Subject: Belt axes for our hire gantries

We hire out handling gantries to packing plants and finishing shops. They come back knocked about, and whoever is on site does the upkeep. For the base of each gantry we need a heavy-duty linear axis driven by a toothed belt, supplied without a motor. We take 800 a year and aim at 1,500 euros each.

The stroke is 284 mm. The axis carries 160 kg on the level, moves it through the stroke in 0.4 s and gives 1,800 N of thrust. Our drive has 63.7 N m at the pulley shaft, losses included. At the load face the guide must take 13,000 N sideways or vertically, 1,200 N m in pitch or yaw, or 750 N m in roll, each alone, for 5,000 km. During setting up the carriage may meet its end stops at 0.1 m/s. Our own shock absorbers catch anything faster.

Halls are dusty, at 10 to 50 °C, so IP40. There is room for 950 mm in length, 250 in width and 120 in height, and two people must lift it: 36 kg at most. Greasing and belt changes must be possible with the axis on its beam and our plate on the carriage.

It must fit what we own:
- Load plate: twelve M8 screws, two rows 140 mm apart at 56 mm pitch, with 12 mm centring sleeves in seats 2.6 mm deep.
- Motor kit, on either side at either end: 69 mm spigot 3 mm deep, four M6 on 71 × 37 mm, and an expanding hub for a 23 H7 bore 30 mm deep that starts 7 mm inside the face.
- Beam: two rows of size 8 slot nuts 140 mm apart, or size 6 foot clamps 26 mm up the sides.
- Proximity switches for T-slots, and a steel flag with two M5 holes 105 mm apart.

You have machining, sheet metal, welding and paint in house, we understand, and the usual outside suppliers for castings, forgings, mouldings, extrusions, gears, springs, heat treatment and plating.

The designer's answer:

**What the loads ask for**

The quick move is not the hard case. Covering 284 mm in 0.4 s takes 4 × 0.284 / 0.4² = 7.1 m/s². With 160 kg, a carriage of about 7 kg and the turning parts, that is about 1,200 N. The steady 1,800 N of thrust sizes the drive, and 13,000 N at the load face sizes the guide.

**One rail or two**

A single rail of 23 mm would take 750 N m of roll on raceways some 20 mm apart. Each of two blocks would feel that like a straight load of 375 / 0.010 = 37.5 kN, more than a block of this size is rated for. Two rails 145 mm apart see 5.2 kN each. I put the belt between them, so it pulls on the middle of the carriage.

The guide is a bought size 25 with four low blocks rated at 26 kN. Sideways load is the worst case, because the load face lies about 33 mm above the raceways. Each block then carries 13,000 / 4 = 3.25 kN across, and 13,000 × 33 / 145 / 2 = 1.5 kN up or down. Adding them and taking the rating as a 50 km one gives (26 / 4.75)³ × 50, about 8,200 km. For 5,000 km a block may take 5.6 kN, so the guide must be ordered with light preload. A size 35 guide would last longer, but its 48 mm blocks would bring the load face to 123 mm.

The load plate settles the slide's length: six screws at 56 mm span 280 mm, so the slide is 304 mm. The blocks sit 216 mm apart under it, and 1,200 N m of pitch or yaw puts 2.8 kN on each, less than the straight loads do. Length adds up as 304 of slide, 284 of stroke, 20.5 of reserve at each end, two buffers of 3.5 and two housings of 112: 860 mm.

**Pulley size from the customer's torque**

I use an 8 mm HTD belt. A pulley of 26 teeth has a pitch radius of 33.1 mm, so 1,800 N needs 59.6 N m and leaves 4.1 N m for losses. With 28 teeth the thrust alone would need 64.2 N m.

The whole 63.7 N m pulls 1,920 N in the belt. A 50 mm belt of a high-power grade permits 2,400 N. A 30 mm belt of that grade would permit 1,440 N, and an 85 mm belt would push the rails out and make the axis about 259 mm wide. These limits are for pull alone: with pretension, one span reaches about 3.8 kN near the end of the stroke. The belt maker must confirm that, or the belt needs stronger cords.

The upper span runs in a 52 mm slot between two ridges of the profile and closes most of that slot itself, so I need no full cover strip. The lower span returns through a chamber.

**Fixed pulleys, tension at the slide**

A sliding pulley housing would be the usual way to tension the belt. I fix and pin both housings instead, so the motor kit never shifts, and put the take-up in the slide's ends. Each belt end lies with seven teeth in a steel plate under a clamp body, and one M10 × 120 screw draws the body inward. The body's ears run in grooves, because the screw lies 12.4 mm above the belt's cords and would tip it. There are 10 mm of take-up at each end. The screw's shank is slimmed to 7.5 mm, so that a slight tilt of the clamp bends the shank and not the thread. A self-locking insert holds it.

With the slide run to one end, the screw and clamp come out of the other. The belt can be changed with the load plate in place.

**Bearings that miss the screws**

Pretension of 2,000 N a span puts 4.0 kN on each pulley. At the end of the stroke the belt's pull can add most of 1.9 kN, and I take 5.1 kN as the mean. One 61906 a side would last (7.3 / 2.55)³ × 208 = 4,880 km, just short. A 6206 is 62 mm across, and its bore would reach down to the axes of the housing screws. So each side gets a matched pair of 61906, good for about 20,000 km, and the 47 mm bore clears the screw holes by 3 mm.

The shaft is stainless 303 with a 23 H7 bore in both ends, so all four faces take the motor kit. The pulley is keyed and pressed on. From 20 to 50 °C the aluminium hub outgrows the shaft by only about 0.007 mm, against an interference of at least 0.018 mm (H7/s6).

**Processes at 800 a year, and the price**

A solid aluminium beam 636 × 220 × 60 would weigh 22.7 kg, nearly two thirds of the allowance. An extrusion in 6063-T6 brings chambers, T-slots and ridges with it. As extruded it is not true enough for the guide, so both rail channels are milled in one holding. Their lips then locate the rails over the full length and nobody has to align them. The rail screws pull into steel strips in a slot below. The slide is extruded too, then milled.

For the housing I compare a casting with a hollow extrusion sawn to width. The casting would need the same bores, seats and faces machined, so the extrusion wins on cost. The pulleys come from toothed aluminium bar, turned and hard anodised, which saves cutting teeth on 1,600 blanks. Pressed stainless flanges are held by rolled lips. The clamp body, with its trough and ears, is investment cast. The acetal caps and ABS discs are moulded, and the buffers are moulded in nitrile rubber.

There are no cables. Each side of the profile has a switch slot, and each skirt of the slide has the flag's threads.

**Putting it together and keeping it going**

1. The strips slide in, and the rails are screwed down and plugged. The blocks run on.
2. Each flanged pulley enters its housing from the inner face. The shaft is pressed through from the side, then come bearings, shims and retaining rings.
3. The housings are pinned and screwed on. Turning a pulley winds the belt through, and the clamps close on its ends.
4. The slide is lowered on. The blocks of one rail are held against its rib and screwed first, and the others follow their own rail.
5. The belt is tensioned, run and set again. Caps and discs snap in.

Grease goes in at four nipples in the slide's ends and reaches the blocks through drilled passages, so the load plate stays on.

**Check against the brief**

- Stroke: met, 284 mm within 325 mm between buffers.
- Size: met, 860 × 224 × 108 mm within 950 × 250 × 120. Mass: met, about 31.5 kg of 36.
- 160 kg in 0.4 s: met, about 1,300 N with drag, out of 1,800 N.
- 1,800 N from 63.7 N m: to be tested. It holds only if losses stay under 4.1 N m; at 15% the shaft would need 68.5 N m, and the pulley would have to drop to 24 teeth, for 63.3 N m.
- Guide loads for 5,000 km: rolling life met, about 8,200 km for the guide and over 12,000 km for the pulley bearings, even at the 6 kN I expect on a warm axis. The belt's life, and the strength of slide and profile at 13,000 N, are to be tested.
- Stops at 0.1 m/s: to be tested. The housing screws sit 8.5 mm above the base and the buffers 78 mm, so a blow levers the joint open. I estimate about 4 J as the limit, and this run brings 0.8 J.
- 10 to 50 °C: to be tested. In the cold the belt loses tension, and at full torque near the end of the stroke one span already falls to an estimated 220 N. What is left at 10 °C must be worked out, and the pretension raised if the span would go slack.
- IP40: missed as drawn. The belt has 1 mm each side when centred, and more on one side if it wanders. Between the two clamps the slot has only the slide above it, with some 6 mm of air over the ridges. A 1 mm test wire can get in at both places. Before release, flexible lips along both ridges and through the caps' hoods must close on the belt's edges, and wipers in the slide's ends must close the air over the ridges. The model has neither the lips nor the wipers yet. Their drag comes out of the 4.1 N m for losses and has to be measured.
- Greasing and belt change in place: met, from the slide's ends, with 328 mm free for the 130 mm screw.
- Load plate, motor kit, beam, switches and flag: met. M8 at 56 mm under 12 H7 seats 2.6 mm deep, rows 140 mm apart; recess 69 H7 × 3 mm, M6 on 71 × 37 mm, shaft bore 7 mm inside the face; size 8 slots 140 mm apart, size 6 slots 26 mm up; T-slots for switches; M5 at 105 mm.
- 1,500 euros: not costed. The extruded housings, toothed bar and stock guide serve it, but quotes and machining times have to show it.

One more thin spot is mine. The blocks that follow their own rail hold side load by friction alone: four M6 screws at 8.3 kN and a friction of 0.12 give about 4 kN, against 3.25 kN. If they slip, the screws meet the sides of their 6.6 mm holes after about 0.3 mm, before the shoulder 0.5 mm away can help. Pushed away from their rib, the other two rely on friction as well, until the skirt meets them after 0.2 mm. Fitted strips or cast resin must close these gaps before release; the model has neither.

design.py (build123d, millimetres) builds the pieces and their assembly, and ends with product, the parts list, where each made piece names the folder of its shop programs. Its other words: bodies: what moves as one, the first standing still; joins: how the copies of a body hold; joints: a tree, each at 0 in the pose drawn; flexible: thin and springy; stops: copies that meet at the end of a range; couples: gears, screws, belts and cables; order: each copy with the way it comes from, and how far; show: about six seconds of the product at work; stands: false if it is held, hung or bolted down; mounted: what a wall, door or bench holds; set: formed after fitting; in_place: wound, tied or threaded where it sits; carries: the load of its use; yearly: how many are made in a year; spec: the ratings, loads, sizes and flows of such a product; turn: leaves its place by turning; aside: pushed off its place meanwhile; tools: tool points with their payload. Part 1 of 2:

FILE: design.py
"""Heavy-duty toothed belt linear axis with two ball rails, sold without a motor.

X runs along the travel, Y across it, Z up from the base.
"""
import math
from functools import cache

from build123d import *


# Base profile
PROFILE_L, PROFILE_W = 636, 220
DECK_Z = 60
RIDGE_Z, RIDGE_EDGE_Z, RIDGE_Y = 75, 71.5, 39.5  # the two ridges beside the belt
CHANNEL_W = 52  # the belt closes this slot
CHANNEL_Z = 54  # floor under the belt clamps
WALL, WEB, TUNNEL_FLOOR = 4, 5, 3
TUNNEL_W, TUNNEL_TOP = 66, 22  # the belt's return chamber
BASE_SLOT_Y = 70
BASE_SLOT = (8.2, 4.5, 20, 12.3)  # T-slot for size 8 slot nuts: mouth, lip, width, depth
SIDE_SLOT_Z = 26
SIDE_SLOT = (6.2, 3, 14, 9.8)  # T-slot for size 6 slot nuts and foot clamps
SENSOR_SLOT_Z, SENSOR_FACE_Y = 48.4, 106
SENSOR_SLOT = (5.4, 1.6, 6.6, 6.5)  # T-slot for type 8 proximity switches
STRIP_SLOT = (7, 6.5, 21, 17)  # holds the nut strip
SEAT_Z, SEAT_PLAY = 61, 0.02  # both rails lie in channels that are milled parallel in one holding
BED_Y, BED_Z = 58, 39.5  # inner wall and underside of the bed round that slot
EDGE_W, EDGE_H = 2.5, 2.5  # the lips of these channels take the side load

# Ball guide, size 25 with low blocks
RAIL_Y = 72.5
RAIL_L, RAIL_W, RAIL_H = PROFILE_L - 2, 23, 18
RAIL_PITCH, RAIL_SCREWS = 83, 7
RAIL_HOLE, RAIL_SINK_D, RAIL_SINK = 7, 11, 9
PLUG_H, RAIL_SCREW_L, BLOCK_SCREW_L = 2.5, 25, 16  # both screws M6
PLUG_D = RAIL_SINK_D + 0.1
STRIP_L, STRIP_W, STRIP_T = 560, 20, 10
BLOCK_X = 108
BLOCK_L, BLOCK_W, BLOCK_H, BLOCK_GAP = 59, 48, 33, 7  # steel body; heights from the rail's foot
BLOCK_HOLES, BLOCK_THREAD = 35, 9
BLOCK_PLAY, WIPER_PLAY = 0.03, 0.3
END_CAP_L, SCRAPER_T = 11.5, 1
SCRAPER_SCREWS = [(-17.5, 25), (0, 28.5), (17.5, 25)]
SCRAPER_SCREW_L, SCRAPER_THREAD = 18, 7  # M3, through the end cap into the body
GREASE_PORT_X, GREASE_PORT_Y, GREASE_PORT_D = 5.5, 17.5, 2.5  # in the end cap's top
O_RING_BORE, O_RING_CORD, O_RING_SEAT = 5, 1.5, (8.2, 1.2)  # seat: diameter and depth, for 20% of squeeze

# Belt and pulleys, HTD 8M (ISO 13050)
PITCH, TEETH = 8, 26
BELT_W, BELT_T = 50, 5.6
TOOTH_H, TOOTH_R, CORD_DEPTH = 3.4, 2.55, 0.69
GROOVE_H, GROOVE_R, GROOVE_FLANK, TIP_R = 3.5, 2.7, 11, 0.9
PITCH_R = PITCH * TEETH / math.tau
PULLEY_R = PITCH_R - CORD_DEPTH
AXLE_Z, AXLE_U = 39.5, 66  # u counts outward from the housing's inner face
AXLE_X = PROFILE_L / 2 + AXLE_U
BELT_GAP = 21 * PITCH  # between its two ends, under the slide
BELT_TEETH = round((4 * AXLE_X - BELT_GAP) / PITCH) + TEETH
BELT_LAND_Z = AXLE_Z + PULLEY_R
BELT_BACK_Z = BELT_LAND_Z + BELT_T - TOOTH_H
PULLEY_W, PULLEY_BORE = 53, 35  # between the flanges, as ISO 13050 asks for this belt; bore H7
FLANGE_D, FLANGE_T, FLARE_D, FLARE, FLARE_R = 70, 1.5, 64.4, 15, 4  # the flared rim stands above the belt's back
SPIGOT_D, SPIGOT_PLAY, STAKE = 50, 0.1, 1  # the spigot's end is rolled over the flange
HUB_Y = PULLEY_W / 2 + FLANGE_T + STAKE

# Pulley shaft and its bearings
SHAFT_L, SHAFT_D, SHAFT_END_D, SHAFT_HOLE = 210, 34.8, 29.8, 16
SHAFT_BORE, SHAFT_BORE_L = 23, 30  # H7 in each end, for the expanding hub of a coupling
HUB_SEAT_D, HUB_PILOT = PULLEY_BORE + 0.05, 12  # s6, still tight at 60 C; the key finds its way on the pilot, before the press begins
COLLAR_D, COLLAR_L = 39, 4
KEY_W, KEY_H, KEY_L, KEY_SUNK, KEYWAY_H = 10, 8, 45, 5, 3.3  # DIN 6885 A in keyways of P9
BEARING_BORE, BEARING_D, BEARING_W = 30, 47, 9  # 61906, whose bore in the housing clears the housing screws
BEARING_LANDS, BALL_D = (35.2, 42), 4.8  # diameters of the inner and the outer ring's shoulder, and of a ball
JOURNAL_D = BEARING_BORE + 0.01  # k5
BEARING_Y, SEAT_BEARINGS = 55, 2  # a matched pair on each side of the pulley shares the belt's pull
JOURNAL_L = SEAT_BEARINGS * BEARING_W
SHIM_BORE, SHIM_T = 37, 0.3  # DIN 988, picked last, to centre the pulley and leave it 0.1 to 0.3 of end play
RING_Y = BEARING_Y + JOURNAL_L + SHIM_T
RING_T, RING_GROOVE_D, RING_GROOVE_W = 1.75, 49.5, 1.85  # DIN 472 for a bore of 47

# Pulley housing
HOUSING_L, HOUSING_W, HOUSING_H = 112, 224, 85
HOUSING_END_H, HOUSING_ARC_R = 79, 240
CREST_U = HOUSING_L - math.sqrt(HOUSING_ARC_R ** 2 - (HOUSING_ARC_R - HOUSING_H + HOUSING_END_H) ** 2)
HOUSING_CORNER, EDGE_BREAK, LEAD_IN = 0.8, 0.5, 0.3
CORE_D = 44  # the hole as extruded
ROOM_R, ROOM_W, ROOM_CORNER = AXLE_Z - TUNNEL_FLOOR, 72, 10  # takes the pulley from the inner face; its round back leads the belt's end
WINDOW_L, WINDOW_Z, WINDOW_R = 87, 68, 8.5  # blunts the edge where that room opens under the cap
MOUTH_D, MOUTH_Y = 48, 80  # each bearing passes this freely, and meets a lead-in before its seat
RECESS_D = 69  # H7, centres the motor kit
RECESS_DEPTH = 3
UNDERCUT_D, UNDERCUT_DEPTH, UNDERCUT_W = 50, 12.5, 3.5  # holds the sealing disc
MOTOR_HOLES, MOTOR_THREAD, MOTOR_DRILL, MOTOR_SINK = (71, 37), 14, 17, 7.6  # M6
BOLT_Z, INNER_BOLT_Y, OUTER_BOLT_Y, BOLT_SINK_D = 8.5, 44, 101, 14  # a head has as much room as its shank
LONG_BOLT, SHORT_BOLT, BOLT_GRIP = 120, 110, 20  # M8
PORT_THREAD, PORT_DRILL = 24, 28  # drilled into solid bosses of the profile, in one jig with the pin holes
PIN_D, PIN_L, PIN_Y, PIN_Z, PIN_HOLE = 6, 24, 90, 51, 12
BUFFER_Y, BUFFER_Z, BUFFER_D, BUFFER_OUT = 100.5, 78, 9, 3.5
BUFFER_IN, BEAD_D, BEAD_DEPTH = 7, 9.8, 5
BEAD_GROOVE_D, BEAD_GROOVE_U = 10, (4, 6.5)  # undercut for the buffer's bead

# Cap and sealing disc
CAP_L, CAP_W, CAP_NOSE_R, CAP_FLANK_R = 105, 80, 30, 80
CAP_FOOT_Z, CAP_CROWN_Z, CAP_ARCH_Z = 71, 95, 78
CAP_CROSS_R, CAP_SPINE_R = 100, 150
CAP_WALL, CAP_PLAY, DRAFT = 2.2, 0.2, 1
CAP_STRAIGHT = CAP_L - CAP_NOSE_R - math.sqrt((CAP_FLANK_R - CAP_NOSE_R) ** 2 - (CAP_FLANK_R - CAP_W / 2) ** 2)
CATCH_U, CATCH_L, CATCH_OUT, CATCH_IN = 30, 8, 0.6, 1  # barb on each side: its crest and its foot, from the seat's wall
CATCH_SLIT, CATCH_ARM, CATCH_CREST, CATCH_PRELOAD = 2, 12.5, 3.6, 0.15
NOTCH_L, NOTCH_R, NOTCH_H, NOTCH_DEPTH = 28, 10, 3, 1.5  # grooves for the barbs and the hook
NOTCH_TOP = CAP_FOOT_Z + CATCH_CREST + 0.2 + CATCH_OUT - CATCH_PRELOAD
HOOK_ANGLE, HOOK_OUT, HOOK_PLAY = 24, 1.2, 0.05  # holds the nose down
HOOD_L, HOOD_T, HOOD_GAP, HOOD_DRAFT = 11, 1.2, 0.8, 0.5  # closes the arch round the belt
FLANGE_NOTCH_U, FLANGE_NOTCH_H = (72, 91), 3  # the rim clears the pulley's flanges
DISC_PLAY, DISC_DRAFT = 0.2, 1
FINGER_W, FINGER_T, FINGER_PLAY, FINGER_BARB, BARB_H = 12, 1.6, 0.1, 0.5, 3
LEVER_W, LEVER_NOTCH, LEVER_RELIEF = 6, 0.5, (4, 1.2)  # a blade goes in here to lever the disc out

# Slide
SLIDE_AT = 5  # from the middle of its travel
SLIDE_L, SLIDE_W, SLIDE_TOP = 304, 208, 108
PAD_IN, PAD_OUT, PAD_H = 38, 101, 1
SKIRT_Z, SKIRT_T = 68, SLIDE_W / 2 - RAIL_Y - BLOCK_W / 2  # thickness at the shoulder
BLOCK_TOP = SEAT_Z + BLOCK_H
SHOULDER_Z, SHOULDER_RAMP = 83, 2  # a ramp leads each block in between two shoulders
SHOULDER_PLAY = {-1: (0, 0.2), 1: (0.5, 0.5)}  # at rib and skirt: the front blocks' ground flanks lie on the rib, the rear blocks follow their rail
RELIEF_W, RELIEF_H = 21, 1  # over the middle of each block
RIB_IN, RIB_OUT, RIB_ROOT_Z, VAULT_Y, VAULT_Z = 41.5, 47.5, 75.5, 28.5, 81.5
KEEL_W, KEEL_Z = 26, 74.5  # carries the thread inserts
BLOCK_SINK_D, BLOCK_SINK = 11, 6.3
LOAD_PITCH, LOAD_COUNT, LOAD_ROWS, SLEEVE_D, SLEEVE_DEPTH = 56, 6, 140, 12, 2.6  # M8 under seats of 12 H7
FLAG_HOLES, FLAG_Z = 105, 85  # M5
NIPPLE_Y, NIPPLE_Z, NIPPLE_D, NIPPLE_L = 39, 92, 6, 6
GREASE_X, GREASE_Y = BLOCK_X + BLOCK_L / 2 + GREASE_PORT_X, RAIL_Y - GREASE_PORT_Y
GREASE_D, GREASE_DEPTH = 3.5, 13
RISER_D, RISER_L, RISER_PLUG_D, RISER_PLUG_L = 3, 26, 4, 4  # drilled from the vault through the nipple's hole, and plugged
POCKET_W, POCKET_TOP = 48, 96
POCKET_L, POCKET_R = 115, 6.5
EAR_SLOT_W, EAR_SLOT_Z, EAR_SLOT_H = 63, 84.5, 7
EAR_SLOT_L, EAR_SLOT_R = 114.5, 12.5
TRAVEL = PROFILE_L / 2 - BUFFER_OUT - SLIDE_L / 2  # each way from the middle

# Belt clamp; v counts inward from its face
CLAMP_PLAY, EAR_PLAY, EAR_L = 0.4, 0.1, 16  # the milled ears guide it, the cast faces stand clear
CLAMP_TOP = POCKET_TOP - CLAMP_PLAY
BELT_END_V = (SLIDE_L - BELT_GAP) / 2
PLATE_TEETH, PLATE_END, PLATE_W, PLATE_T = 7, 5, BELT_W, 12  # no wider than the belt, so that it runs in the belt's slot
PLATE_V = BELT_END_V - (PLATE_TEETH - 0.5) * PITCH - PLATE_END
BELT_SQUEEZE = 0.3  # once the screws have drawn the plate's heel onto the body
PLATE_Z = BELT_LAND_Z + BELT_SQUEEZE - PLATE_T
HEEL_V, HEEL_L = BELT_END_V + 1.5, 24  # the plate's heel stands behind the belt's end
HEEL_T = BELT_BACK_Z - PLATE_Z
CLAMP_L = HEEL_V + HEEL_L
LIP_L, LIP_T = 5.5, 16  # the belt draws this lip of the plate against the body's end
PLATE_L = CLAMP_L + LIP_L - PLATE_V
BRIDGE_L, TROUGH_W, TROUGH_Z, TROUGH_R = 22, 40, 79, 1.5
CLAMP_SCREW_V, CLAMP_SCREW_Y, CLAMP_SCREW_L, SPOT_FACE_D, SPOT_FACE = HEEL_V + 8, 12.5, 16, 14, 0.4  # M8
TENSION_Z, TENSION_SINK_D, TENSION_SINK = 85, 19, 14
TENSION_D, TENSION_L, TENSION_THREAD, TENSION_WAIST, TENSION_NECK = 10, 120, 32, 7.5, 8
INSERT_D, INSERT_L, INSERT_TAP = 14, 22, 25

# ISO metric threads: pitch, tap drill, clearance hole; ISO 4762 heads: diameter, key
THREADS = {3: (0.5, 2.5, 3.4), 5: (0.8, 4.2, 5.5), 6: (1, 5, 6.6), 8: (1.25, 6.8, 9), 10: (1.5, 8.5, 11), INSERT_D: (1.5, 12.5, 15.5)}
HEADS = {6: (10, 5), 8: (13, 6), 10: (16, 8)}

SIDES = (-1, 1)
UP = (Align.CENTER, Align.CENTER, Align.MIN)
DOWN = (Align.CENTER, Align.CENTER, Align.MAX)
RAIL_XS = [(k - (RAIL_SCREWS - 1) / 2) * RAIL_PITCH for k in range(RAIL_SCREWS)]
BLOCK_SPOTS = [(i * BLOCK_X, j * RAIL_Y) for i in SIDES for j in SIDES]
BLOCK_PATTERN = [(i * BLOCK_HOLES / 2, j * BLOCK_HOLES / 2) for i in SIDES for j in SIDES]
BLOCK_SCREW_SPOTS = [(x + dx, y + dy) for x, y in BLOCK_SPOTS for dx, dy in BLOCK_PATTERN]
LOAD_SPOTS = [((k - (LOAD_COUNT - 1) / 2) * LOAD_PITCH, j * LOAD_ROWS / 2) for j in SIDES for k in range(LOAD_COUNT)]
MOTOR_SPOTS = [(AXLE_U + i * MOTOR_HOLES[0] / 2, AXLE_Z + j * MOTOR_HOLES[1] / 2) for i in SIDES for j in SIDES]
BOLTS = [(j * y, length) for y, length in ((INNER_BOLT_Y, LONG_BOLT), (OUTER_BOLT_Y, SHORT_BOLT)) for j in SIDES]
CLAMP_SCREW_SPOTS = [(CLAMP_SCREW_V, j * CLAMP_SCREW_Y) for j in SIDES]


# ---------------------------------------------------------------- shared features

def both_halves(half):
    """A closed outline from the corners of its right half."""
    return [*half, *[(-a, b) for a, b in reversed(half) if a]]


def outline(corners, radius=0):
    """A face from its corners, rounded by radius."""
    if sum(a[0] * b[1] - a[1] * b[0] for a, b in zip(corners, [*corners[1:], corners[0]])) < 0:
        corners = corners[::-1]
    with BuildSketch(mode=Mode.PRIVATE) as sketch:
        Polygon(*corners, align=None)
        if radius:
            fillet(sketch.vertices(), radius)
    return sketch.sketch


def drilled(at, along, *steps, sink=0, point=True):
    """The room of a stepped hole: steps are (diameter, depth from the mouth), sink the countersink's diameter."""
    first = steps[0][0] / 2
    corners, top = [(0, 0), *([(sink / 2, 0)] if sink else [])], sink / 2 - first if sink else 0
    for d, depth in steps:
        corners += [(d / 2, top), (d / 2, depth)]
        top = depth
    corners.append((0, top + (steps[-1][0] / 2 / math.tan(math.radians(59)) if point else 0)))
    with BuildPart(mode=Mode.PRIVATE) as room:
        revolve(Plane.XZ * outline(corners), Axis.Z)
    return Plane(at, z_dir=along) * room.part


def turned(corners):
    """A round piece about Z from the (radius, z) corners of its half section."""
    with BuildPart(mode=Mode.PRIVATE) as piece:
        revolve(Plane.XZ * outline(corners), Axis.Z)
    return piece.part


def t_slot(sizes, taper=0):
    """Corners of a T-slot as (across, depth), from one lip round to the other."""
    mouth, lip, width, depth = sizes
    floor = [(width / 2, depth - taper), (width / 2 - taper, depth)] if taper else [(width / 2, depth)]
    half = [(mouth / 2, 0), (mouth / 2, lip), (width / 2, lip), *floor]
    return [*[(-a, b) for a, b in half], *reversed(half)]


# ---------------------------------------------------------------- base profile

def profile_section(stock=0):
    """The extruded section in (y, z), with stock on the floor and the flanks of both rail channels."""
    side, seat, flank, lip = PROFILE_W / 2, SEAT_Z + stock, (RAIL_W + SEAT_PLAY) / 2, SEAT_Z + EDGE_H
    edge = [(flank - stock, seat), (flank - stock, lip - EDGE_BREAK - stock), (flank + EDGE_BREAK, lip), (flank + EDGE_W, lip), (flank + EDGE_W, DECK_Z)]
    sensor = [(SENSOR_FACE_Y - b, SENSOR_SLOT_Z + a) for a, b in t_slot(SENSOR_SLOT)]
    half = [
        *[(BASE_SLOT_Y + a, b) for a, b in t_slot(BASE_SLOT, 5)],
        (side - 1, 0), (side, 1),
        *[(side - b, SIDE_SLOT_Z + a) for a, b in t_slot(SIDE_SLOT, 4)],
        (side, 43.5), (side - 1.5, sensor[0][1]), *sensor[1:],
        (SENSOR_FACE_Y, 54), (SENSOR_FACE_Y - 3, DECK_Z - 2),
        *[(RAIL_Y + a, z) for a, z in reversed(edge)],
        *[(RAIL_Y - a, SEAT_Z - b if b else seat) for a, b in t_slot(STRIP_SLOT)],
        *[(RAIL_Y - a, z) for a, z in edge],
        (RIDGE_Y + 4, DECK_Z), (RIDGE_Y, DECK_Z + 4), (RIDGE_Y, RIDGE_EDGE_Z),
        (CHANNEL_W / 2 + EDGE_BREAK, RIDGE_Z), (CHANNEL_W / 2, RIDGE_Z - EDGE_BREAK), (CHANNEL_W / 2, CHANNEL_Z),
    ]
    # Chambers on both sides of the web under each rail
    web, roof = TUNNEL_W / 2 + WEB, DECK_Z - WALL
    inner_chamber = [(web, 16), (48, 16), (51.5, 12), (51.5, WALL), (56, WALL), (56, 9), (63.5, 16.5), (RAIL_Y - WEB / 2, 16.5),
                     (RAIL_Y - WEB / 2, BED_Z), (BED_Y, BED_Z), (BED_Y, roof), (web, roof)]
    outer_chamber = [(RAIL_Y + WEB / 2, 18), (84, 9), (84, WALL), (93.5, WALL), (93.5, 14), (96, 18), (96, 31), (101, 36),
                     (side - WALL, 36), (side - WALL, BED_Z), (RAIL_Y + WEB / 2, BED_Z)]
    with BuildSketch(mode=Mode.PRIVATE) as section:
        add(outline(both_halves(half)))
        for low, high in ((TUNNEL_FLOOR, TUNNEL_TOP), (TUNNEL_TOP + WALL, CHANNEL_Z - WALL)):
            with Locations((0, (low + high) / 2)):
                RectangleRounded(TUNNEL_W, high - low, 3, mode=Mode.SUBTRACT)
        for j in SIDES:
            for chamber in (inner_chamber, outer_chamber):
                add(outline([(j * y, z) for y, z in chamber], 1.5), mode=Mode.SUBTRACT)
    return section.sketch


def make_base_profile():
    with BuildPart() as profile:
        extrude(Plane.YZ * profile_section(), PROFILE_L / 2, both=True)
        for i in SIDES:
            end, inward = i * PROFILE_L / 2, (-i, 0, 0)
            add([drilled((end, y, BOLT_Z), inward, (8, PORT_THREAD), (THREADS[8][1], PORT_DRILL), sink=9) for y, _ in BOLTS], mode=Mode.SUBTRACT)
            add([drilled((end, j * PIN_Y, PIN_Z), inward, (PIN_D, PIN_HOLE + 1), sink=PIN_D + 1) for j in SIDES], mode=Mode.SUBTRACT)
    return profile.part


def make_nut_strip():
    with BuildPart() as strip:
        Box(STRIP_L, STRIP_W, STRIP_T, align=DOWN)
        add([drilled((x, 0, 0), (0, 0, -1), (6, STRIP_T), sink=7) for x in RAIL_XS], mode=Mode.SUBTRACT)
    return strip.part


# ---------------------------------------------------------------- ball guide (bought)

def rail_section(play=0):
    """Foot, waist and head of the rail; the slopes of the head are its four raceways."""
    half = RAIL_W / 2
    with BuildSketch(mode=Mode.PRIVATE) as section:
        add(outline(both_halves([(half - 0.7, 0), (half, 0.7), (half, 5), (half - 3.5, 8), (half - 3.5, 10.5),
                                 (half - 0.5, 13.5), (half - 0.5, 15.5), (half - 2.5, RAIL_H)])))
        if play:
            offset(amount=play, kind=Kind.INTERSECTION)
    return section.sketch


def saddle(width, top, play):
    """A section that straddles the rail."""
    with BuildSketch(mode=Mode.PRIVATE) as section:
        with Locations((0, BLOCK_GAP)):
            Rectangle(width, top - BLOCK_GAP, align=(Align.CENTER, Align.MIN))
        chamfer(section.vertices(), 0.8)
        add(rail_section(play), mode=Mode.SUBTRACT)
    return section.sketch


def make_guide_rail():
    with BuildPart() as rail:
        extrude(Plane.YZ * rail_section(), RAIL_L / 2, both=True)
        with Locations(*[(x, 0, RAIL_H) for x in RAIL_XS]):
            CounterBoreHole(RAIL_HOLE / 2, RAIL_SINK_D / 2, RAIL_SINK)
    return rail.part


def make_rail_plug():
    r = PLUG_D / 2
    return turned([(0, 0), (r - 0.3, 0), (r, -0.3), (r, 0.5 - PLUG_H), (r - 0.3, -PLUG_H), (0, -PLUG_H)])


def make_ball_block():
    with BuildPart() as block:
        extrude(Plane.YZ * saddle(BLOCK_W, BLOCK_H, BLOCK_PLAY), BLOCK_L / 2, both=True)
        with Locations(*[(x, y, BLOCK_H) for x, y in BLOCK_PATTERN]):
            Hole(3, BLOCK_THREAD)
        add([drilled((i * BLOCK_L / 2, y, z), (-i, 0, 0), (3, SCRAPER_THREAD)) for i in SIDES for y, z in SCRAPER_SCREWS], mode=Mode.SUBTRACT)
    return block.part


def make_block_end_cap():
    """Turns the balls round and holds the wiper; its top ports come closed, and the one that is fed is pierced."""
    ports = [(GREASE_PORT_X, j * GREASE_PORT_Y, BLOCK_H) for j in SIDES]
    with BuildPart() as cap:
        extrude(Plane.YZ * saddle(BLOCK_W - 1, BLOCK_H - 0.5, WIPER_PLAY), END_CAP_L)
        with Locations(*ports):
            Cylinder(O_RING_SEAT[0] / 2 + 1, 2, align=DOWN)
        add([drilled(port, (0, 0, -1), O_RING_SEAT, (GREASE_PORT_D, 3)) for port in ports], mode=Mode.SUBTRACT)
        add([drilled((END_CAP_L, y, z), (-1, 0, 0), (THREADS[3][2], END_CAP_L)) for y, z in SCRAPER_SCREWS], mode=Mode.SUBTRACT)
    return cap.part


def make_block_scraper():
    with BuildPart() as scraper:
        with BuildSketch(Plane.YZ):
            add(saddle(BLOCK_W - 5, BLOCK_H - 0.8, WIPER_PLAY))
            with Locations(*SCRAPER_SCREWS):
                Circle(THREADS[3][2] / 2, mode=Mode.SUBTRACT)
        extrude(amount=SCRAPER_T)
    return scraper.part


def make_scraper_screw():
    with BuildPart() as screw:
        Cylinder(2.7, 1.6, align=UP)
        fillet(screw.edges().sort_by(Axis.Z)[-1], 1)
        Cylinder(1.5, SCRAPER_SCREW_L, align=DOWN)
        with BuildSketch(Plane.XY.offset(1.6)):
            RegularPolygon(1, 6, major_radius=False)
        extrude(amount=-1.1, mode=Mode.SUBTRACT)
    return screw.part


# ---------------------------------------------------------------- slide

def slide_half(plays, stock):
    """(y, z) corners of one half of the section; plays lie between the block and its shoulders on rib and skirt."""
    side, deck, top, seat = SLIDE_W / 2, SLIDE_TOP - PAD_H, SLIDE_TOP + stock, BLOCK_TOP - stock
    free, flanks, ramp = RAIL_Y - RIB_OUT, [BLOCK_W / 2 + play for play in plays], SHOULDER_Z - SHOULDER_RAMP
    rib, skirt = ([(free, SKIRT_Z), (free, ramp), (flank, ramp + SHOULDER_RAMP * (free - flank) / (free - BLOCK_W / 2)), (flank, seat),
                   (RELIEF_W / 2, seat), (RELIEF_W / 2, BLOCK_TOP + RELIEF_H)] for flank in flanks)
    return [
        (KEEL_W / 2, KEEL_Z), (KEEL_W / 2 + 2, VAULT_Z), (VAULT_Y, VAULT_Z), (RIB_IN, RIB_ROOT_Z), (RIB_IN, SKIRT_Z),
        *[(RAIL_Y - a, z) for a, z in rib], *[(RAIL_Y + a, z) for a, z in reversed(skirt)],
        (side, SKIRT_Z), (side, deck), (PAD_OUT, deck), (PAD_OUT, top), (PAD_IN, top), (PAD_IN, deck),
    ]


def slide_section(stock=0):
    """The section in (y, z); as extruded it has stock on the pads, block seats and shoulders."""
    front, rear = (slide_half((-stock, -stock) if stock else SHOULDER_PLAY[j], stock) for j in SIDES)
    with BuildSketch(mode=Mode.PRIVATE) as section:
        add(outline([*rear, *[(-y, z) for y, z in reversed(front)]]))
        fillet([v for v in section.vertices() if abs(v.X) > SLIDE_W / 2 - 0.1 and v.Y > BLOCK_TOP], 2.5)
        fillet(section.vertices().group_by(Axis.Y)[0], 1)
    return section.sketch


def grease_riser(i, j):
    """Mouth and direction of the hole that rises square to the vault, through a nipple's hole."""
    way = Vector(0, j * (VAULT_Z - RIB_ROOT_Z), RIB_IN - VAULT_Y).normalized()
    crossing = Vector(i * GREASE_X, j * NIPPLE_Y, NIPPLE_Z)
    return crossing - way * (crossing - Vector(0, j * VAULT_Y, VAULT_Z)).dot(way), way


def grease_feed(i, j):
    """Mouth, direction and length of the slanted hole from over a block's port to the top of its riser."""
    mouth, way = grease_riser(i, j)
    port = Vector(i * GREASE_X, j * GREASE_Y, BLOCK_TOP)
    run = mouth + way * (RISER_L - 1) - port
    return port - run.normalized() * 2, run.normalized(), run.length + 3


def make_slide():
    down = (0, 0, -1)
    with BuildPart() as slide:
        extrude(Plane.YZ * slide_section(), SLIDE_L / 2, both=True)
        # A pocket with two grooves in each end guides the belt clamp
        for z, height, length, width, radius in ((KEEL_Z, POCKET_TOP - KEEL_Z, POCKET_L, POCKET_W, POCKET_R),
                                                 (EAR_SLOT_Z, EAR_SLOT_H, EAR_SLOT_L, EAR_SLOT_W, EAR_SLOT_R)):
            with BuildSketch(Plane.XY.offset(z)):
                with GridLocations(SLIDE_L, 0, 2, 1):
                    RectangleRounded(2 * length, width, radius)
            extrude(amount=height, mode=Mode.SUBTRACT)
        plate = SLIDE_TOP - BLOCK_TOP
        add([drilled((x, y, SLIDE_TOP), down, (BLOCK_SINK_D, BLOCK_SINK), (THREADS[6][2], plate), point=False)
             for x, y in BLOCK_SCREW_SPOTS], mode=Mode.SUBTRACT)
        add([drilled((x, y, SLIDE_TOP), down, (SLEEVE_D, SLEEVE_DEPTH), (8, plate), sink=SLEEVE_D + 2 * LEAD_IN, point=False)
             for x, y in LOAD_SPOTS], mode=Mode.SUBTRACT)
        keel = SLIDE_L / 2 - POCKET_L
        add(drilled((keel, 0, TENSION_Z), (-1, 0, 0), (THREADS[INSERT_D][1], 2 * keel)), mode=Mode.SUBTRACT)
        for i in SIDES:
            add(drilled((i * keel, 0, TENSION_Z), (-i, 0, 0), (INSERT_D, INSERT_TAP), sink=INSERT_D + 1, point=False), mode=Mode.SUBTRACT)
            for j in SIDES:
                add(drilled((i * FLAG_HOLES / 2, j * SLIDE_W / 2, FLAG_Z), (0, -j, 0), (5, SKIRT_T), sink=5 + 2 * LEAD_IN, point=False), mode=Mode.SUBTRACT)
                for d, depth, sink in ((NIPPLE_D, NIPPLE_L, NIPPLE_D + 1), (GREASE_D, GREASE_DEPTH, 0)):
                    add(drilled((i * SLIDE_L / 2, j * NIPPLE_Y, NIPPLE_Z), (-i, 0, 0), (d, depth), sink=sink), mode=Mode.SUBTRACT)
                for d, depth, sink in ((RISER_PLUG_D, RISER_PLUG_L + 1, RISER_PLUG_D + 2 * LEAD_IN), (RISER_D, RISER_L, 0)):
                    add(drilled(*grease_riser(i, j), (d, depth), sink=sink), mode=Mode.SUBTRACT)
                mouth, way, length = grease_feed(i, j)
                add(drilled(mouth, way, (GREASE_PORT_D, length)), mode=Mode.SUBTRACT)
    return slide.part


def make_grease_nipple():
    r = NIPPLE_D / 2 + 0.02
    return turned([(0, -0.8), (0.8, -1.3), (r - 0.8, 0), (r, 0), (r, 0.6 - NIPPLE_L), (r - 0.4, -NIPPLE_L), (1, -NIPPLE_L), (1, -2.5), (0, -2.5)])


def make_sealing_plug():
    r = RISER_PLUG_D / 2 + 0.02
    return turned([(0, 0), (r, 0), (r, RISER_PLUG_L - 0.6), (r - 0.3, RISER_PLUG_L), (0, RISER_PLUG_L)])


def make_o_ring():
    with BuildPart() as ring:
        Torus((O_RING_BORE + O_RING_CORD) / 2, O_RING_CORD / 2)
    return ring.part


def make_thread_insert():
    return turned([(TENSION_D / 2, 0), (INSERT_D / 2, 0), (INSERT_D / 2, -INSERT_L), (TENSION_D / 2, -INSERT_L)])


# ---------------------------------------------------------------- belt, pulley and clamp

def groove_section():
    """One HTD 8M groove: its mouth lies on the X axis, its round bottom below."""
    flank, centre = math.radians(GROOVE_FLANK), GROOVE_R - GROOVE_H
    foot = (GROOVE_R * math.cos(flank), centre - GROOVE_R * math.sin(flank))
    lip = (foot[0] + (1 - foot[1]) * math.tan(flank), 1)
    with BuildSketch(mode=Mode.PRIVATE) as groove:
        with BuildLine():
            ThreePointArc((-foot[0], foot[1]), (0, -GROOVE_H), foot)
            Polyline(foot, lip, (-lip[0], lip[1]), (-foot[0], foot[1]))
        make_face()
    return groove.sketch


def pulley_section():
    with BuildSketch(mode=Mode.PRIVATE) as section:
        Circle(PULLEY_R)
        groove = groove_section()
        with PolarLocations(PULLEY_R, TEETH):
            add(groove, rotation=-90, mode=Mode.SUBTRACT)
        fillet([v for v in section.vertices() if math.hypot(v.X, v.Y) > PULLEY_R - 0.01], TIP_R)
    return section.sketch


def hub_outline(staked=True):
    """(radius, z) corners of one end of the hub, from the teeth to the bore. Before it is staked, the spigot ends in a thin upright lip."""
    r, bore, seat = SPIGOT_D / 2, PULLEY_BORE / 2, HUB_Y - STAKE
    rim = ([(r, seat), (r + STAKE, seat), (r + STAKE, HUB_Y)] if staked else
           [(r, HUB_Y + STAKE), (r - STAKE, HUB_Y + STAKE), (r - STAKE, HUB_Y)])
    return [(r, PULLEY_W / 2), *rim, (bore + EDGE_BREAK, HUB_Y), (bore, HUB_Y - EDGE_BREAK)]


def make_pulley(staked=True):
    half = hub_outline(staked)
    with BuildPart() as pulley:
        extrude(pulley_section(), PULLEY_W / 2, both=True)
        Hole(PULLEY_BORE / 2)
        revolve(Plane.XZ * outline([*half, *[(r, -z) for r, z in reversed(half)]]), Axis.Z)
        Box(PULLEY_BORE / 2 + KEYWAY_H, KEY_W, 2 * HUB_Y, align=(Align.MIN, Align.CENTER, Align.CENTER), mode=Mode.SUBTRACT)
    return pulley.part


def flange_side(offset, to):
    """Half section of all that lies beyond a face of the flange, out to radius to; offset is 0 for the face that guides the belt."""
    flare = math.radians(FLARE)
    knee = (FLARE_D / 2 - offset * math.tan(flare / 2), offset)
    with BuildSketch(mode=Mode.PRIVATE) as section:
        add(outline([(0, offset), knee, (to, offset + (to - knee[0]) * math.tan(flare)), (to, 10 * FLANGE_T), (0, 10 * FLANGE_T)]))
        fillet(section.vertices().sort_by_distance((*knee, 0))[0], FLARE_R + FLANGE_T - offset)
    return section.sketch


def make_pulley_flange():
    with BuildPart() as flange:
        with BuildSketch(Plane.XZ):
            add(flange_side(0, FLANGE_D / 2))
            add(flange_side(FLANGE_T, FLANGE_D / 2), mode=Mode.SUBTRACT)
        revolve(axis=Axis.Z)
        Hole((SPIGOT_D + SPIGOT_PLAY) / 2)
    return flange.part


def shaft_outline():
    """(radius, z) corners of the shaft's outside. It goes in with its -Z end first, until the collar meets the pulley."""
    body, seat, collar, tip = SHAFT_D / 2, HUB_SEAT_D / 2, COLLAR_D / 2, SHAFT_L / 2
    journal, end, past = JOURNAL_D / 2, SHAFT_END_D / 2, BEARING_Y + JOURNAL_L
    stub = [(body, BEARING_Y - LEAD_IN), (body - LEAD_IN, BEARING_Y), (journal, BEARING_Y), (journal, past), (end, past + 1), (end, tip - 1), (end - 1, tip)]
    middle = [(body, HUB_PILOT - HUB_Y - 1), (seat, HUB_PILOT - HUB_Y), (seat, HUB_Y), (collar - LEAD_IN, HUB_Y), (collar, HUB_Y + LEAD_IN),
              (collar, HUB_Y + COLLAR_L), (body, HUB_Y + COLLAR_L + collar - body)]
    return [*[(r, -z) for r, z in reversed(stub)], *middle, *stub]


def shaft_mouth():
    """(radius, z) corners of the coupling's seat in the +Z end, from outside in."""
    r, hole, tip = SHAFT_BORE / 2, SHAFT_HOLE / 2, SHAFT_L / 2
    return [(r + 1, tip), (r, tip - 1), (r, tip - SHAFT_BORE_L), (hole, tip - SHAFT_BORE_L - r + hole)]


def make_pulley_shaft():
    mouth = shaft_mouth()
    with BuildPart() as shaft:
        revolve(Plane.XZ * outline([*shaft_outline(), *mouth, *[(r, -z) for r, z in reversed(mouth)]]), Axis.Z)
        with BuildSketch(Plane.YZ.offset(PULLEY_BORE / 2 - KEY_SUNK)):
            SlotOverall(KEY_L, KEY_W, rotation=90)
        extrude(amount=KEY_H, mode=Mode.SUBTRACT)
    return shaft.part


def make_parallel_key():
    with BuildPart() as key:
        with BuildSketch(Plane.YZ):
            SlotOverall(KEY_L, KEY_W, rotation=90)
        extrude(amount=KEY_H)
        chamfer([e for f in key.faces().filter_by(Axis.X) for e in f.edges()], 0.4)
    return key.part


def make_shim():
    with BuildPart() as ring:
        with BuildSketch():
            Circle(BEARING_D / 2 - 0.05)
            Circle(SHIM_BORE / 2, mode=Mode.SUBTRACT)
        extrude(amount=SHIM_T)
    return ring.part


def ball_track(play=0):
    """The ring that a bearing's balls sweep."""
    with BuildPart(mode=Mode.PRIVATE) as track:
        with Locations((0, 0, BEARING_W / 2)):
            Torus((BEARING_BORE + BEARING_D) / 4, BALL_D / 2 + play)
    return track.part


def make_bearing_inner_ring():
    bore, land = BEARING_BORE / 2, BEARING_LANDS[0] / 2
    with BuildPart() as ring:
        add(turned([(bore + 0.3, 0), (land, 0), (land, BEARING_W), (bore + 0.3, BEARING_W), (bore, BEARING_W - 0.3), (bore, 0.3)]))
        add(ball_track(0.02), mode=Mode.SUBTRACT)
    return ring.part


def make_bearing_outer_ring():
    """With its balls and its two seals, which lie below the faces."""
    lip, land, r, w = BEARING_LANDS[0] / 2 + 0.02, BEARING_LANDS[1] / 2, BEARING_D / 2, BEARING_W
    with BuildPart() as ring:
        add(turned([(lip, 0.5), (land, 0.5), (land, 0), (r - 0.3, 0), (r, 0.3), (r, w - 0.3), (r - 0.3, w), (land, w), (land, w - 0.5), (lip, w - 0.5)]))
        add(ball_track())
    return ring.part


def make_retaining_ring():
    r = RING_GROOVE_D / 2
    with BuildPart() as ring:
        with BuildSketch():
            Circle(r)
            with Locations((0, 1.1)):
                Circle(r - 3.3, mode=Mode.SUBTRACT)
            Rectangle(16, r, align=(Align.CENTER, Align.MIN), mode=Mode.SUBTRACT)
            with PolarLocations(r - 3.9, 2, 66, 96):
                Circle(2.5)
                Circle(1.25, mode=Mode.SUBTRACT)
        extrude(amount=RING_T)
    return ring.part


def on_belt(s):
    """The place on the belt's land, s along the cords from the middle of the upper span; its Y points outward."""
    span, wrap = 2 * AXLE_X, PITCH * TEETH / 2
    half, s = divmod(s + AXLE_X, span + wrap)
    turn = math.degrees(max(s - span, 0) / PITCH_R)
    return Rot(0, 0, 180 * half) * Pos(min(s, span) - AXLE_X, 0) * Rot(0, 0, -turn) * Pos(0, PULLEY_R)


def belt_edge(start, end, depth):
    """An edge of the belt's outline between two lengths along the cords, straight or round a pulley."""
    a, middle, b = ((on_belt(s) * Pos(0, depth)).position for s in (start, (start + end) / 2, end))
    return Edge.make_line(a, b) if ((a + b) / 2 - middle).length < 1e-4 else Edge.make_three_point_arc(a, middle, b)


def make_toothed_belt():
    """An open length: from one clamp round both pulleys to the other."""
    span, wrap, back, waist = 2 * AXLE_X, PITCH * TEETH / 2, BELT_T - TOOTH_H, TOOTH_R - TOOTH_H
    start = SLIDE_AT + BELT_GAP / 2
    end = start + BELT_TEETH * PITCH
    spot = lambda s, *point: (on_belt(s) * Pos(*point)).position
    tooth = [(-TOOTH_R - 0.2, 0), (-TOOTH_R, waist), (0, -TOOTH_H), (TOOTH_R, waist), (TOOTH_R + 0.2, 0)]
    turns = [start, AXLE_X, AXLE_X + wrap, AXLE_X + wrap + span, AXLE_X + 2 * wrap + span, end]
    edges = [belt_edge(a, b, back) for a, b in zip(turns, turns[1:])]
    edges += [Edge.make_line(spot(s, 0, 0), spot(s, 0, back)) for s in (start, end)]
    land = spot(start, 0, 0)
    for k in range(BELT_TEETH):
        root, left, tip, right, heel = (spot(start + (k + 0.5) * PITCH, *point) for point in tooth)
        edges += [Edge.make_line(land, root), Edge.make_line(root, left), Edge.make_three_point_arc(left, tip, right), Edge.make_line(right, heel)]
        land = heel
    edges.append(Edge.make_line(land, spot(end, 0, 0)))
    with BuildPart() as belt:
        extrude(Plane.XZ.offset(BELT_W / 2) * Face(Wire.combine(edges)[0]), BELT_W, dir=(0, 1, 0))
    return belt.part


def clamp_casting(stock=0):
    """A trough with a bridge for the tension screw, and four ears. X is v; stock lies on the ears, the underside and the rear end."""
    side, ear, under = POCKET_W / 2 - CLAMP_PLAY, EAR_SLOT_W / 2 - EAR_PLAY + stock, BELT_BACK_Z - stock
    low, high = EAR_SLOT_Z + EAR_PLAY - stock, EAR_SLOT_Z + EAR_SLOT_H - EAR_PLAY + stock
    end = CLAMP_L + stock
    with BuildPart() as body:
        with Locations((end / 2, 0, under)):
            Box(end, 2 * side, CLAMP_TOP - under, align=UP)
        chamfer(body.edges().filter_by(Axis.X).group_by(Axis.Z)[-1], 0.8)
        with BuildSketch(Plane.XY.offset(low)):
            for a, b in ((0, EAR_L), (CLAMP_L - EAR_L, end)):
                with Locations(((a + b) / 2, 0)):
                    Rectangle(b - a, 2 * ear)
        extrude(amount=high - low)
        with BuildPart(mode=Mode.SUBTRACT) as trough:
            with Locations((BRIDGE_L, 0, TROUGH_Z)):
                Box(CLAMP_L, TROUGH_W, CLAMP_TOP, align=(Align.MIN, Align.CENTER, Align.MIN))
            fillet(trough.edges(), TROUGH_R)
    return body.part


def make_clamp_body():
    with BuildPart() as body:
        add(clamp_casting())
        add(drilled((0, 0, TENSION_Z), (1, 0, 0), (TENSION_SINK_D, TENSION_SINK), (THREADS[TENSION_D][2], BRIDGE_L + TROUGH_R),
                    sink=TENSION_SINK_D + 2 * EDGE_BREAK, point=False), mode=Mode.SUBTRACT)
        add([drilled((v, y, CLAMP_TOP), (0, 0, -1), (SPOT_FACE_D, CLAMP_TOP - TROUGH_Z + SPOT_FACE), (THREADS[8][2], CLAMP_TOP - BELT_BACK_Z), point=False)
             for v, y in CLAMP_SCREW_SPOTS], mode=Mode.SUBTRACT)
    return body.part


def make_clamp_plate():
    """A rack with HTD 8M grooves. Two screws draw its heel onto the body, and so its teeth into the belt."""
    groove = groove_section()
    with BuildPart() as plate:
        with BuildSketch(Plane.XZ) as rack:
            Rectangle(PLATE_L, PLATE_T, align=(Align.MIN, Align.MIN))
            with Locations(*[(PLATE_END + k * PITCH, PLATE_T) for k in range(PLATE_TEETH)]):
                add(groove, mode=Mode.SUBTRACT)
            fillet(rack.vertices().group_by(Axis.Y)[-1].sort_by(Axis.X)[1:-1], TIP_R)
            with Locations((PLATE_L, 0)):
                Rectangle(LIP_L + HEEL_L, HEEL_T, align=(Align.MAX, Align.MIN))
                Rectangle(LIP_L, LIP_T, align=(Align.MAX, Align.MIN))
        extrude(amount=PLATE_W / 2, both=True)
        add([drilled((v - PLATE_V, y, HEEL_T), (0, 0, -1), (8, HEEL_T), sink=9) for v, y in CLAMP_SCREW_SPOTS], mode=Mode.SUBTRACT)
    return plate.part


# ---------------------------------------------------------------- pulley housing and its covers

def housing_section(stock=0):
    """The extruded section in (u, z), with stock on the inner face."""
    crest = (CREST_U, HOUSING_H)
    with BuildSketch(mode=Mode.PRIVATE) as section:
        with BuildLine():
            Polyline(crest, (-stock, HOUSING_H), (-stock, 0), (HOUSING_L, 0), (HOUSING_L, HOUSING_END_H))
            RadiusArc((HOUSING_L, HOUSING_END_H), crest, -HOUSING_ARC_R)
        make_face()
        chamfer(section.vertices().group_by(Axis.X)[-1], HOUSING_CORNER)
        chamfer(section.vertices().group_by(Axis.X)[0], HOUSING_CORNER + stock)
        with Locations((AXLE_U, AXLE_Z)):
            Circle(CORE_D / 2, mode=Mode.SUBTRACT)
    return section.sketch


def nose_corner(inset=0):
    """(u, y) where the cap's flank runs into its nose."""
    nose, centre = CAP_NOSE_R - inset, CAP_L - CAP_NOSE_R
    angle = math.atan2(CAP_FLANK_R - CAP_W / 2, centre - CAP_STRAIGHT)
    return centre + nose * math.cos(angle), nose * math.sin(angle)


def tongue(inset=0, front=0):
    """The cap's outline in (u, y): straight sides, flanks and a round nose, drawn in by inset."""
    half, nose, (u, y) = CAP_W / 2 - inset, CAP_NOSE_R - inset, nose_corner(inset)
    with BuildSketch(mode=Mode.PRIVATE) as plan:
        with BuildLine():
            Polyline((CAP_STRAIGHT, half), (front, half), (front, -half), (CAP_STRAIGHT, -half))
            RadiusArc((CAP_STRAIGHT, -half), (u, -y), inset - CAP_FLANK_R)
            RadiusArc((u, -y), (u, y), -nose)
            RadiusArc((u, y), (CAP_STRAIGHT, half), inset - CAP_FLANK_R)
        make_face()
    return plan.sketch


def make_pulley_housing():
    """X is u. The pulley goes in from the inner face, its shaft and bearings from the sides. No screw hole meets a bore."""
    side, bore, mouth, recess = HOUSING_W / 2, BEARING_D / 2, MOUTH_D / 2, RECESS_D / 2
    floor, undercut, groove = side - RECESS_DEPTH, side - UNDERCUT_DEPTH, RING_Y + RING_T
    # All bearings slip into one bore of H7, between two retaining rings
    half = [
        (0, side), (recess + LEAD_IN, side), (recess, side - LEAD_IN), (recess, floor), (mouth + EDGE_BREAK, floor), (mouth, floor - EDGE_BREAK),
        (mouth, undercut), (UNDERCUT_D / 2, undercut), (UNDERCUT_D / 2, undercut - UNDERCUT_W), (mouth, undercut - UNDERCUT_W),
        (mouth, MOUTH_Y), (bore, MOUTH_Y - mouth + bore),
        (bore, groove), (RING_GROOVE_D / 2, groove), (RING_GROOVE_D / 2, groove - RING_GROOVE_W), (bore, groove - RING_GROOVE_W),
    ]
    with BuildPart() as housing:
        extrude(Plane.XZ * housing_section(), side, both=True)
        chamfer([e for f in housing.faces().filter_by(Axis.Y) for e in f.outer_wire().edges()], EDGE_BREAK)
        add(Plane((AXLE_U, 0, AXLE_Z), x_dir=(1, 0, 0), z_dir=(0, 1, 0)) * turned([*half, *[(r, -y) for r, y in reversed(half)]]), mode=Mode.SUBTRACT)
        # Room for pulley and belt
        with BuildPart(mode=Mode.SUBTRACT) as room:
            with BuildSketch(Plane.XZ):
                with Locations((0, AXLE_Z)):
                    SlotCenterToCenter(2 * AXLE_U, 2 * ROOM_R)
            extrude(amount=ROOM_W / 2, both=True)
            fillet([e for f in room.faces().filter_by(Axis.Y) for e in f.edges()], ROOM_CORNER)
        # Seat of the cap, with a lead-in all round, a groove for each barb and one for the hook
        extrude(Plane.XY.offset(CAP_FOOT_Z) * tongue(), HOUSING_H - CAP_FOOT_Z, dir=(0, 0, 1), mode=Mode.SUBTRACT)
        chamfer([e for e in housing.edges().filter_by(Axis.X).group_by(Axis.Z)[-1] if abs(e.center().Y) < CAP_W], EDGE_BREAK)
        with BuildSketch(Plane.XY.offset(WINDOW_Z)):
            RectangleRounded(2 * WINDOW_L, CHANNEL_W, WINDOW_R)
        extrude(amount=CAP_FOOT_Z - WINDOW_Z, mode=Mode.SUBTRACT)
        with BuildSketch(Plane.XY.offset(NOTCH_TOP)):
            with Locations((CATCH_U, 0)):
                RectangleRounded(NOTCH_L, CAP_W + 2 * NOTCH_DEPTH, NOTCH_R)
            with Locations((CAP_L - CAP_NOSE_R, 0)):
                SlotArc(Edge.make_circle(CAP_NOSE_R + NOTCH_DEPTH - NOTCH_R, start_angle=-HOOK_ANGLE, end_angle=HOOK_ANGLE), 2 * NOTCH_R)
        extrude(amount=-NOTCH_H, mode=Mode.SUBTRACT)
        add([drilled((HOUSING_L, y, BOLT_Z), (-1, 0, 0), (BOLT_SINK_D, HOUSING_L - length + BOLT_GRIP), (THREADS[8][2], HOUSING_L), point=False)
             for y, length in BOLTS], mode=Mode.SUBTRACT)
        for j in SIDES:
            add(drilled((0, j * PIN_Y, PIN_Z), (1, 0, 0), (PIN_D, PIN_HOLE), sink=PIN_D + 1), mode=Mode.SUBTRACT)
            add(drilled((0, j * BUFFER_Y, BUFFER_Z), (1, 0, 0), (BUFFER_D, BEAD_GROOVE_U[0]), (BEAD_GROOVE_D, BEAD_GROOVE_U[1]),
                        (BUFFER_D, BUFFER_IN), sink=BUFFER_D + 2 * LEAD_IN, point=False), mode=Mode.SUBTRACT)
            add([drilled((u, j * side, z), (0, -j, 0), (6, MOTOR_THREAD), (THREADS[6][1], MOTOR_DRILL), sink=MOTOR_SINK)
                 for u, z in MOTOR_SPOTS], mode=Mode.SUBTRACT)
    return housing.part


def cap_body(wall=0):
    """The solid cap, or with wall the room inside it: a drafted tongue under a dome that falls toward the nose."""
    inset, height = CAP_PLAY + wall, CAP_CROWN_Z + 1 - CAP_FOOT_Z
    lean = height * math.tan(math.radians(DRAFT))
    with BuildSketch(Plane.YZ.offset(CAP_STRAIGHT), mode=Mode.PRIVATE) as vault:
        with Locations((0, CAP_CROWN_Z - CAP_CROSS_R)):
            Circle(CAP_CROSS_R - wall)
        with Locations((0, CAP_CROWN_Z)):
            Rectangle(CAP_W + 10, 2 * height + 10, mode=Mode.INTERSECT)
    with BuildPart(mode=Mode.PRIVATE) as body:
        extrude(vault.sketch, CAP_STRAIGHT + 1, dir=(-1, 0, 0))
        revolve(vault.sketch, Axis((CAP_STRAIGHT, 0, CAP_CROWN_Z - CAP_SPINE_R), (0, 1, 0)), 32)
        loft([Plane.XY.offset(CAP_FOOT_Z) * tongue(inset, inset),
              Plane.XY.offset(CAP_FOOT_Z + height) * tongue(inset + lean, inset + lean)], ruled=True, mode=Mode.INTERSECT)
        if wall:
            sides = [f for f in body.faces() if abs(f.normal_at().Z) < 0.1]
            fillet([e for f in sides for e in f.edges() if e.bounding_box().min.Z > CAP_FOOT_Z + 1], wall / 3)
    return body.part

def barb_section(j):
    """A barb in (y, z). Its lead-in of 25 degrees starts well inside the seat; its ramp of 45 degrees draws the cap down, and lets go when the apron is lifted."""
    seat, crest = CAP_W / 2, CAP_FOOT_Z + CATCH_CREST
    root, tip = seat - CATCH_IN, seat + CATCH_OUT
    corners = ((root, CAP_FOOT_Z), (tip, crest - 0.2), (tip, crest + 0.2), (root, crest + 0.2 + tip - root))
    return outline([(j * y, z) for y, z in corners])


def hook_section():
    """The hook under the nose in (radius, z), about the nose's centre."""
    wall, tip, top = CAP_NOSE_R - CAP_PLAY, CAP_NOSE_R + HOOK_OUT, NOTCH_TOP - HOOK_PLAY
    return outline([(wall - 1, CAP_FOOT_Z), (wall, CAP_FOOT_Z), (CAP_NOSE_R - HOOK_PLAY, top - NOTCH_H + 0.5), (tip, top - 1),
                    (tip, top - LEAD_IN), (tip - LEAD_IN, top), (wall - 1, top)])


def hood():
    """Two cheeks and a wiper behind the apron, which stand as close to the belt as the ridges do."""
    height = CAP_CROWN_Z - CAP_FOOT_Z
    lean = height * math.tan(math.radians(HOOD_DRAFT))
    plan = lambda z, out: Plane.XY.offset(z) * outline(both_halves([(HOOD_L + out, j * (CHANNEL_W / 2 + out)) for j in SIDES]))
    with BuildPart(mode=Mode.PRIVATE) as walls:
        loft([plan(CAP_FOOT_Z, HOOD_T), plan(CAP_CROWN_Z, HOOD_T + lean)])
        loft([plan(CAP_FOOT_Z, 0), plan(CAP_CROWN_Z, -lean)], mode=Mode.SUBTRACT)
        gate = both_halves([(CHANNEL_W / 2, CAP_FOOT_Z), (CHANNEL_W / 2 - lean, CAP_CROWN_Z)])
        with BuildSketch(Plane.YZ):
            add(outline(gate))
            with Locations((0, BELT_BACK_Z + HOOD_GAP)):
                Rectangle(CAP_W, height, align=(Align.CENTER, Align.MIN), mode=Mode.SUBTRACT)
        extrude(amount=2 * HOOD_L, mode=Mode.SUBTRACT)
    return walls.part


def make_cap():
    """The nose is hooked in first; then the barbs snap in, and the apron stands against the ends of the ridges."""
    lean = CATCH_ARM * math.tan(math.radians(DRAFT))
    with BuildPart() as cap:
        add(cap_body())
        add(cap_body(CAP_WALL) - hood(), mode=Mode.SUBTRACT)
        roots = cap.edges().filter_by_position(Axis.X, HOOD_L - HOOD_T, HOOD_L + 2 * HOOD_T).filter_by_position(Axis.Z, HOUSING_H, CAP_CROWN_Z)
        fillet(roots, HOOD_T / 2)
        span = CAP_W / 2 - CAP_WALL - 0.5
        with BuildSketch(Plane.YZ):
            with BuildLine():
                ThreePointArc((span, CAP_FOOT_Z), (0, CAP_ARCH_Z), (-span, CAP_FOOT_Z))
                Line((-span, CAP_FOOT_Z), (span, CAP_FOOT_Z))
            make_face()
        extrude(amount=2 * CAP_WALL, dir=(1, 0, 0), mode=Mode.SUBTRACT)
        # Two slits in each side free a spring arm with a barb
        with BuildSketch(Plane.XZ):
            for i in SIDES:
                u, half = CATCH_U + i * (CATCH_L / 2 + CATCH_SLIT), CATCH_SLIT / 2
                add(outline([(u + a, CAP_FOOT_Z + b) for a, b in both_halves([(half + lean, 0), (half, CATCH_ARM)])]))
            # Over the pulley's flanges the rim steps up
            front, back = FLANGE_NOTCH_U
            add(outline([(front - 1, CAP_FOOT_Z), (back + 1, CAP_FOOT_Z), (back, CAP_FOOT_Z + FLANGE_NOTCH_H), (front, CAP_FOOT_Z + FLANGE_NOTCH_H)]))
        extrude(amount=CAP_W, both=True, mode=Mode.SUBTRACT)
        for j in SIDES:
            arm = Plane.YZ.offset(CATCH_U)
            foot = [(CAP_W / 2 - CATCH_IN, CAP_FOOT_Z), (CAP_W / 2 + CATCH_OUT, CAP_FOOT_Z), (CAP_W / 2 + CATCH_OUT, CAP_FOOT_Z + CATCH_CREST - 0.2)]
            extrude(arm * outline([(j * y, z) for y, z in foot]), CATCH_L / 2 + CATCH_SLIT, both=True, mode=Mode.SUBTRACT)
            extrude(arm * barb_section(j), CATCH_L / 2, both=True)
        nose = Axis((CAP_L - CAP_NOSE_R, 0, 0), (0, 0, 1))
        revolve(Pos(nose.position) * Rot(0, 0, -HOOK_ANGLE / 2) * (Plane.XZ * hook_section()), nose, HOOK_ANGLE)
    return cap.part


def finger_section():
    """(radius, z) corners of a finger of the disc: its stem, a ramp of 45 degrees that lets go, the crest and the lead-in."""
    r, out = MOUTH_D / 2 - FINGER_PLAY, FINGER_PLAY + FINGER_BARB
    top, lean = FINGER_PLAY - UNDERCUT_DEPTH, UNDERCUT_DEPTH * math.tan(math.radians(DRAFT))
    return [(r, -RECESS_DEPTH), (r, top), (r + out, top - out), (r + out, top - out - 0.3), (r - 0.3, top - BARB_H),
            (r - FINGER_T + lean, top - BARB_H), (r - FINGER_T, -RECESS_DEPTH)]


def make_sealing_disc():
    """It lies on the floor of the motor recess; two fingers catch in the undercut behind it. +Y is up."""
    r = RECESS_D / 2 - DISC_PLAY
    rim, lean = r - RECESS_DEPTH * math.tan(math.radians(DISC_DRAFT)), UNDERCUT_DEPTH * math.tan(math.radians(DRAFT))
    with BuildPart() as disc:
        with BuildSketch(Plane.XZ):
            add(outline(finger_section()))
        revolve(axis=Axis.Z)
        with BuildSketch(Plane.YZ):
            add(outline(both_halves([(FINGER_W / 2, -RECESS_DEPTH), (FINGER_W / 2 - lean, -UNDERCUT_DEPTH - BARB_H)])))
        extrude(amount=RECESS_D, both=True, mode=Mode.INTERSECT)
        revolve(Plane.XZ * outline([(0, 0), (rim, 0), (r, -RECESS_DEPTH), (0, -RECESS_DEPTH)]), Axis.Z)
        # Behind the notch the disc is relieved, so that the blade finds an edge
        with Locations((0, rim, -RECESS_DEPTH)):
            Box(LEVER_W, 2 * LEVER_NOTCH, RECESS_DEPTH, align=UP, mode=Mode.SUBTRACT)
            Box(LEVER_W, 2 * LEVER_RELIEF[0], LEVER_RELIEF[1], align=UP, mode=Mode.SUBTRACT)
    return disc.part


def make_buffer():
    """90 Shore A. Its stem fills the hole, so that it bulges outside; the bead springs into an undercut of the housing."""
    r, bead = BUFFER_D / 2, BEAD_D / 2
    with BuildPart() as buffer:
        revolve(Plane.XZ * outline([(0, -BUFFER_IN), (r - 0.5, -BUFFER_IN), (bead, -BEAD_DEPTH), (bead, 0.3 - BEAD_DEPTH),
                                    (r, 0.3 - BEAD_DEPTH + bead - r), (r, 0), (r - 0.5, BUFFER_OUT), (0, BUFFER_OUT)]), Axis.Z)
        fillet(buffer.edges().filter_by(GeomType.CIRCLE).sort_by(Axis.Z)[-1], 1)
    return buffer.part


# ---------------------------------------------------------------- standard fasteners

@cache
def make_cap_screw(d, length):
    """ISO 4762."""
    head, key = HEADS[d]
    with BuildPart() as screw:
        Cylinder(head / 2, d, align=UP)
        Cylinder(d / 2, length, align=DOWN)
        rims = screw.edges().filter_by(GeomType.CIRCLE).sort_by(Axis.Z)
        chamfer([rims[0], rims[-1]], 0.6)
        with BuildSketch(Plane.XY.offset(d)):
            RegularPolygon(key / 2, 6, major_radius=False)
        extrude(amount=-0.55 * d, mode=Mode.SUBTRACT)
    return screw.part


def make_tension_screw():
    """Head and thread length as ISO 4762; the slim shank bears the belt's changing pull."""
    r, waist, thread_top = TENSION_D / 2, TENSION_WAIST / 2, TENSION_THREAD - TENSION_L
    with BuildPart() as screw:
        add(make_cap_screw(TENSION_D, TENSION_L))
        add(turned([(r, thread_top), (waist, thread_top + 3), (waist, -TENSION_NECK - 3), (r, -TENSION_NECK)]), mode=Mode.SUBTRACT)
    return screw.part


def make_spring_pin():
    """ISO 8752, as it sits in its hole."""
    r = PIN_D / 2
    with BuildPart() as pin:
        add(turned([(r - 1.2, 0), (r - 0.4, 0), (r, 1.2), (r, PIN_L - 1.2), (r - 0.4, PIN_L), (r - 1.2, PIN_L)]))
        Box(PIN_D, 0.6, PIN_L, align=(Align.MIN, Align.CENTER, Align.MIN), mode=Mode.SUBTRACT)
    return pin.part


# ---------------------------------------------------------------- assembly

if __name__ == "__main__":
    rail, strip, plug = make_guide_rail(), make_nut_strip(), make_rail_plug()
    block, end_cap, scraper, scraper_screw = make_ball_block(), make_block_end_cap(), make_block_scraper(), make_scraper_screw()
    nipple, sealing_plug, o_ring, insert = make_grease_nipple(), make_sealing_plug(), make_o_ring(), make_thread_insert()
    clamp, plate, tension_screw = make_clamp_body(), make_clamp_plate(), make_tension_screw()
    housing, cap, disc, buffer, pin = make_pulley_housing(), make_cap(), make_sealing_disc(), make_buffer(), make_spring_pin()
    pulley, flange, shaft, key, shim = make_pulley(), make_pulley_flange(), make_pulley_shaft(), make_parallel_key(), make_shim()
    inner_ring, outer_ring, retaining_ring = make_bearing_inner_ring(), make_bearing_outer_ring(), make_retaining_ring()

    to_plus_x, to_minus_x, to_plus_y = Rot(0, 90, 0), Rot(0, -90, 0), Rot(-90, 0, 0)
    both_ends, both_sides = (Rot(0, 0, 180), Rot(0, 0, 0)), (Rot(90, 0, 0), to_plus_y)
    carriage = Location((SLIDE_AT, 0, 0))
    rails = [Location((0, j * RAIL_Y, SEAT_Z)) for j in SIDES]
    blocks = [carriage * Pos(x, y, SEAT_Z) for x, y in BLOCK_SPOTS]
    block_ends = [at * turn * Pos(BLOCK_L / 2, 0, 0) for at in blocks for turn in both_ends]
    clamps = [carriage * turn * Pos(SLIDE_L / 2, 0, 0) * Rot(0, 0, 180) for turn in both_ends]
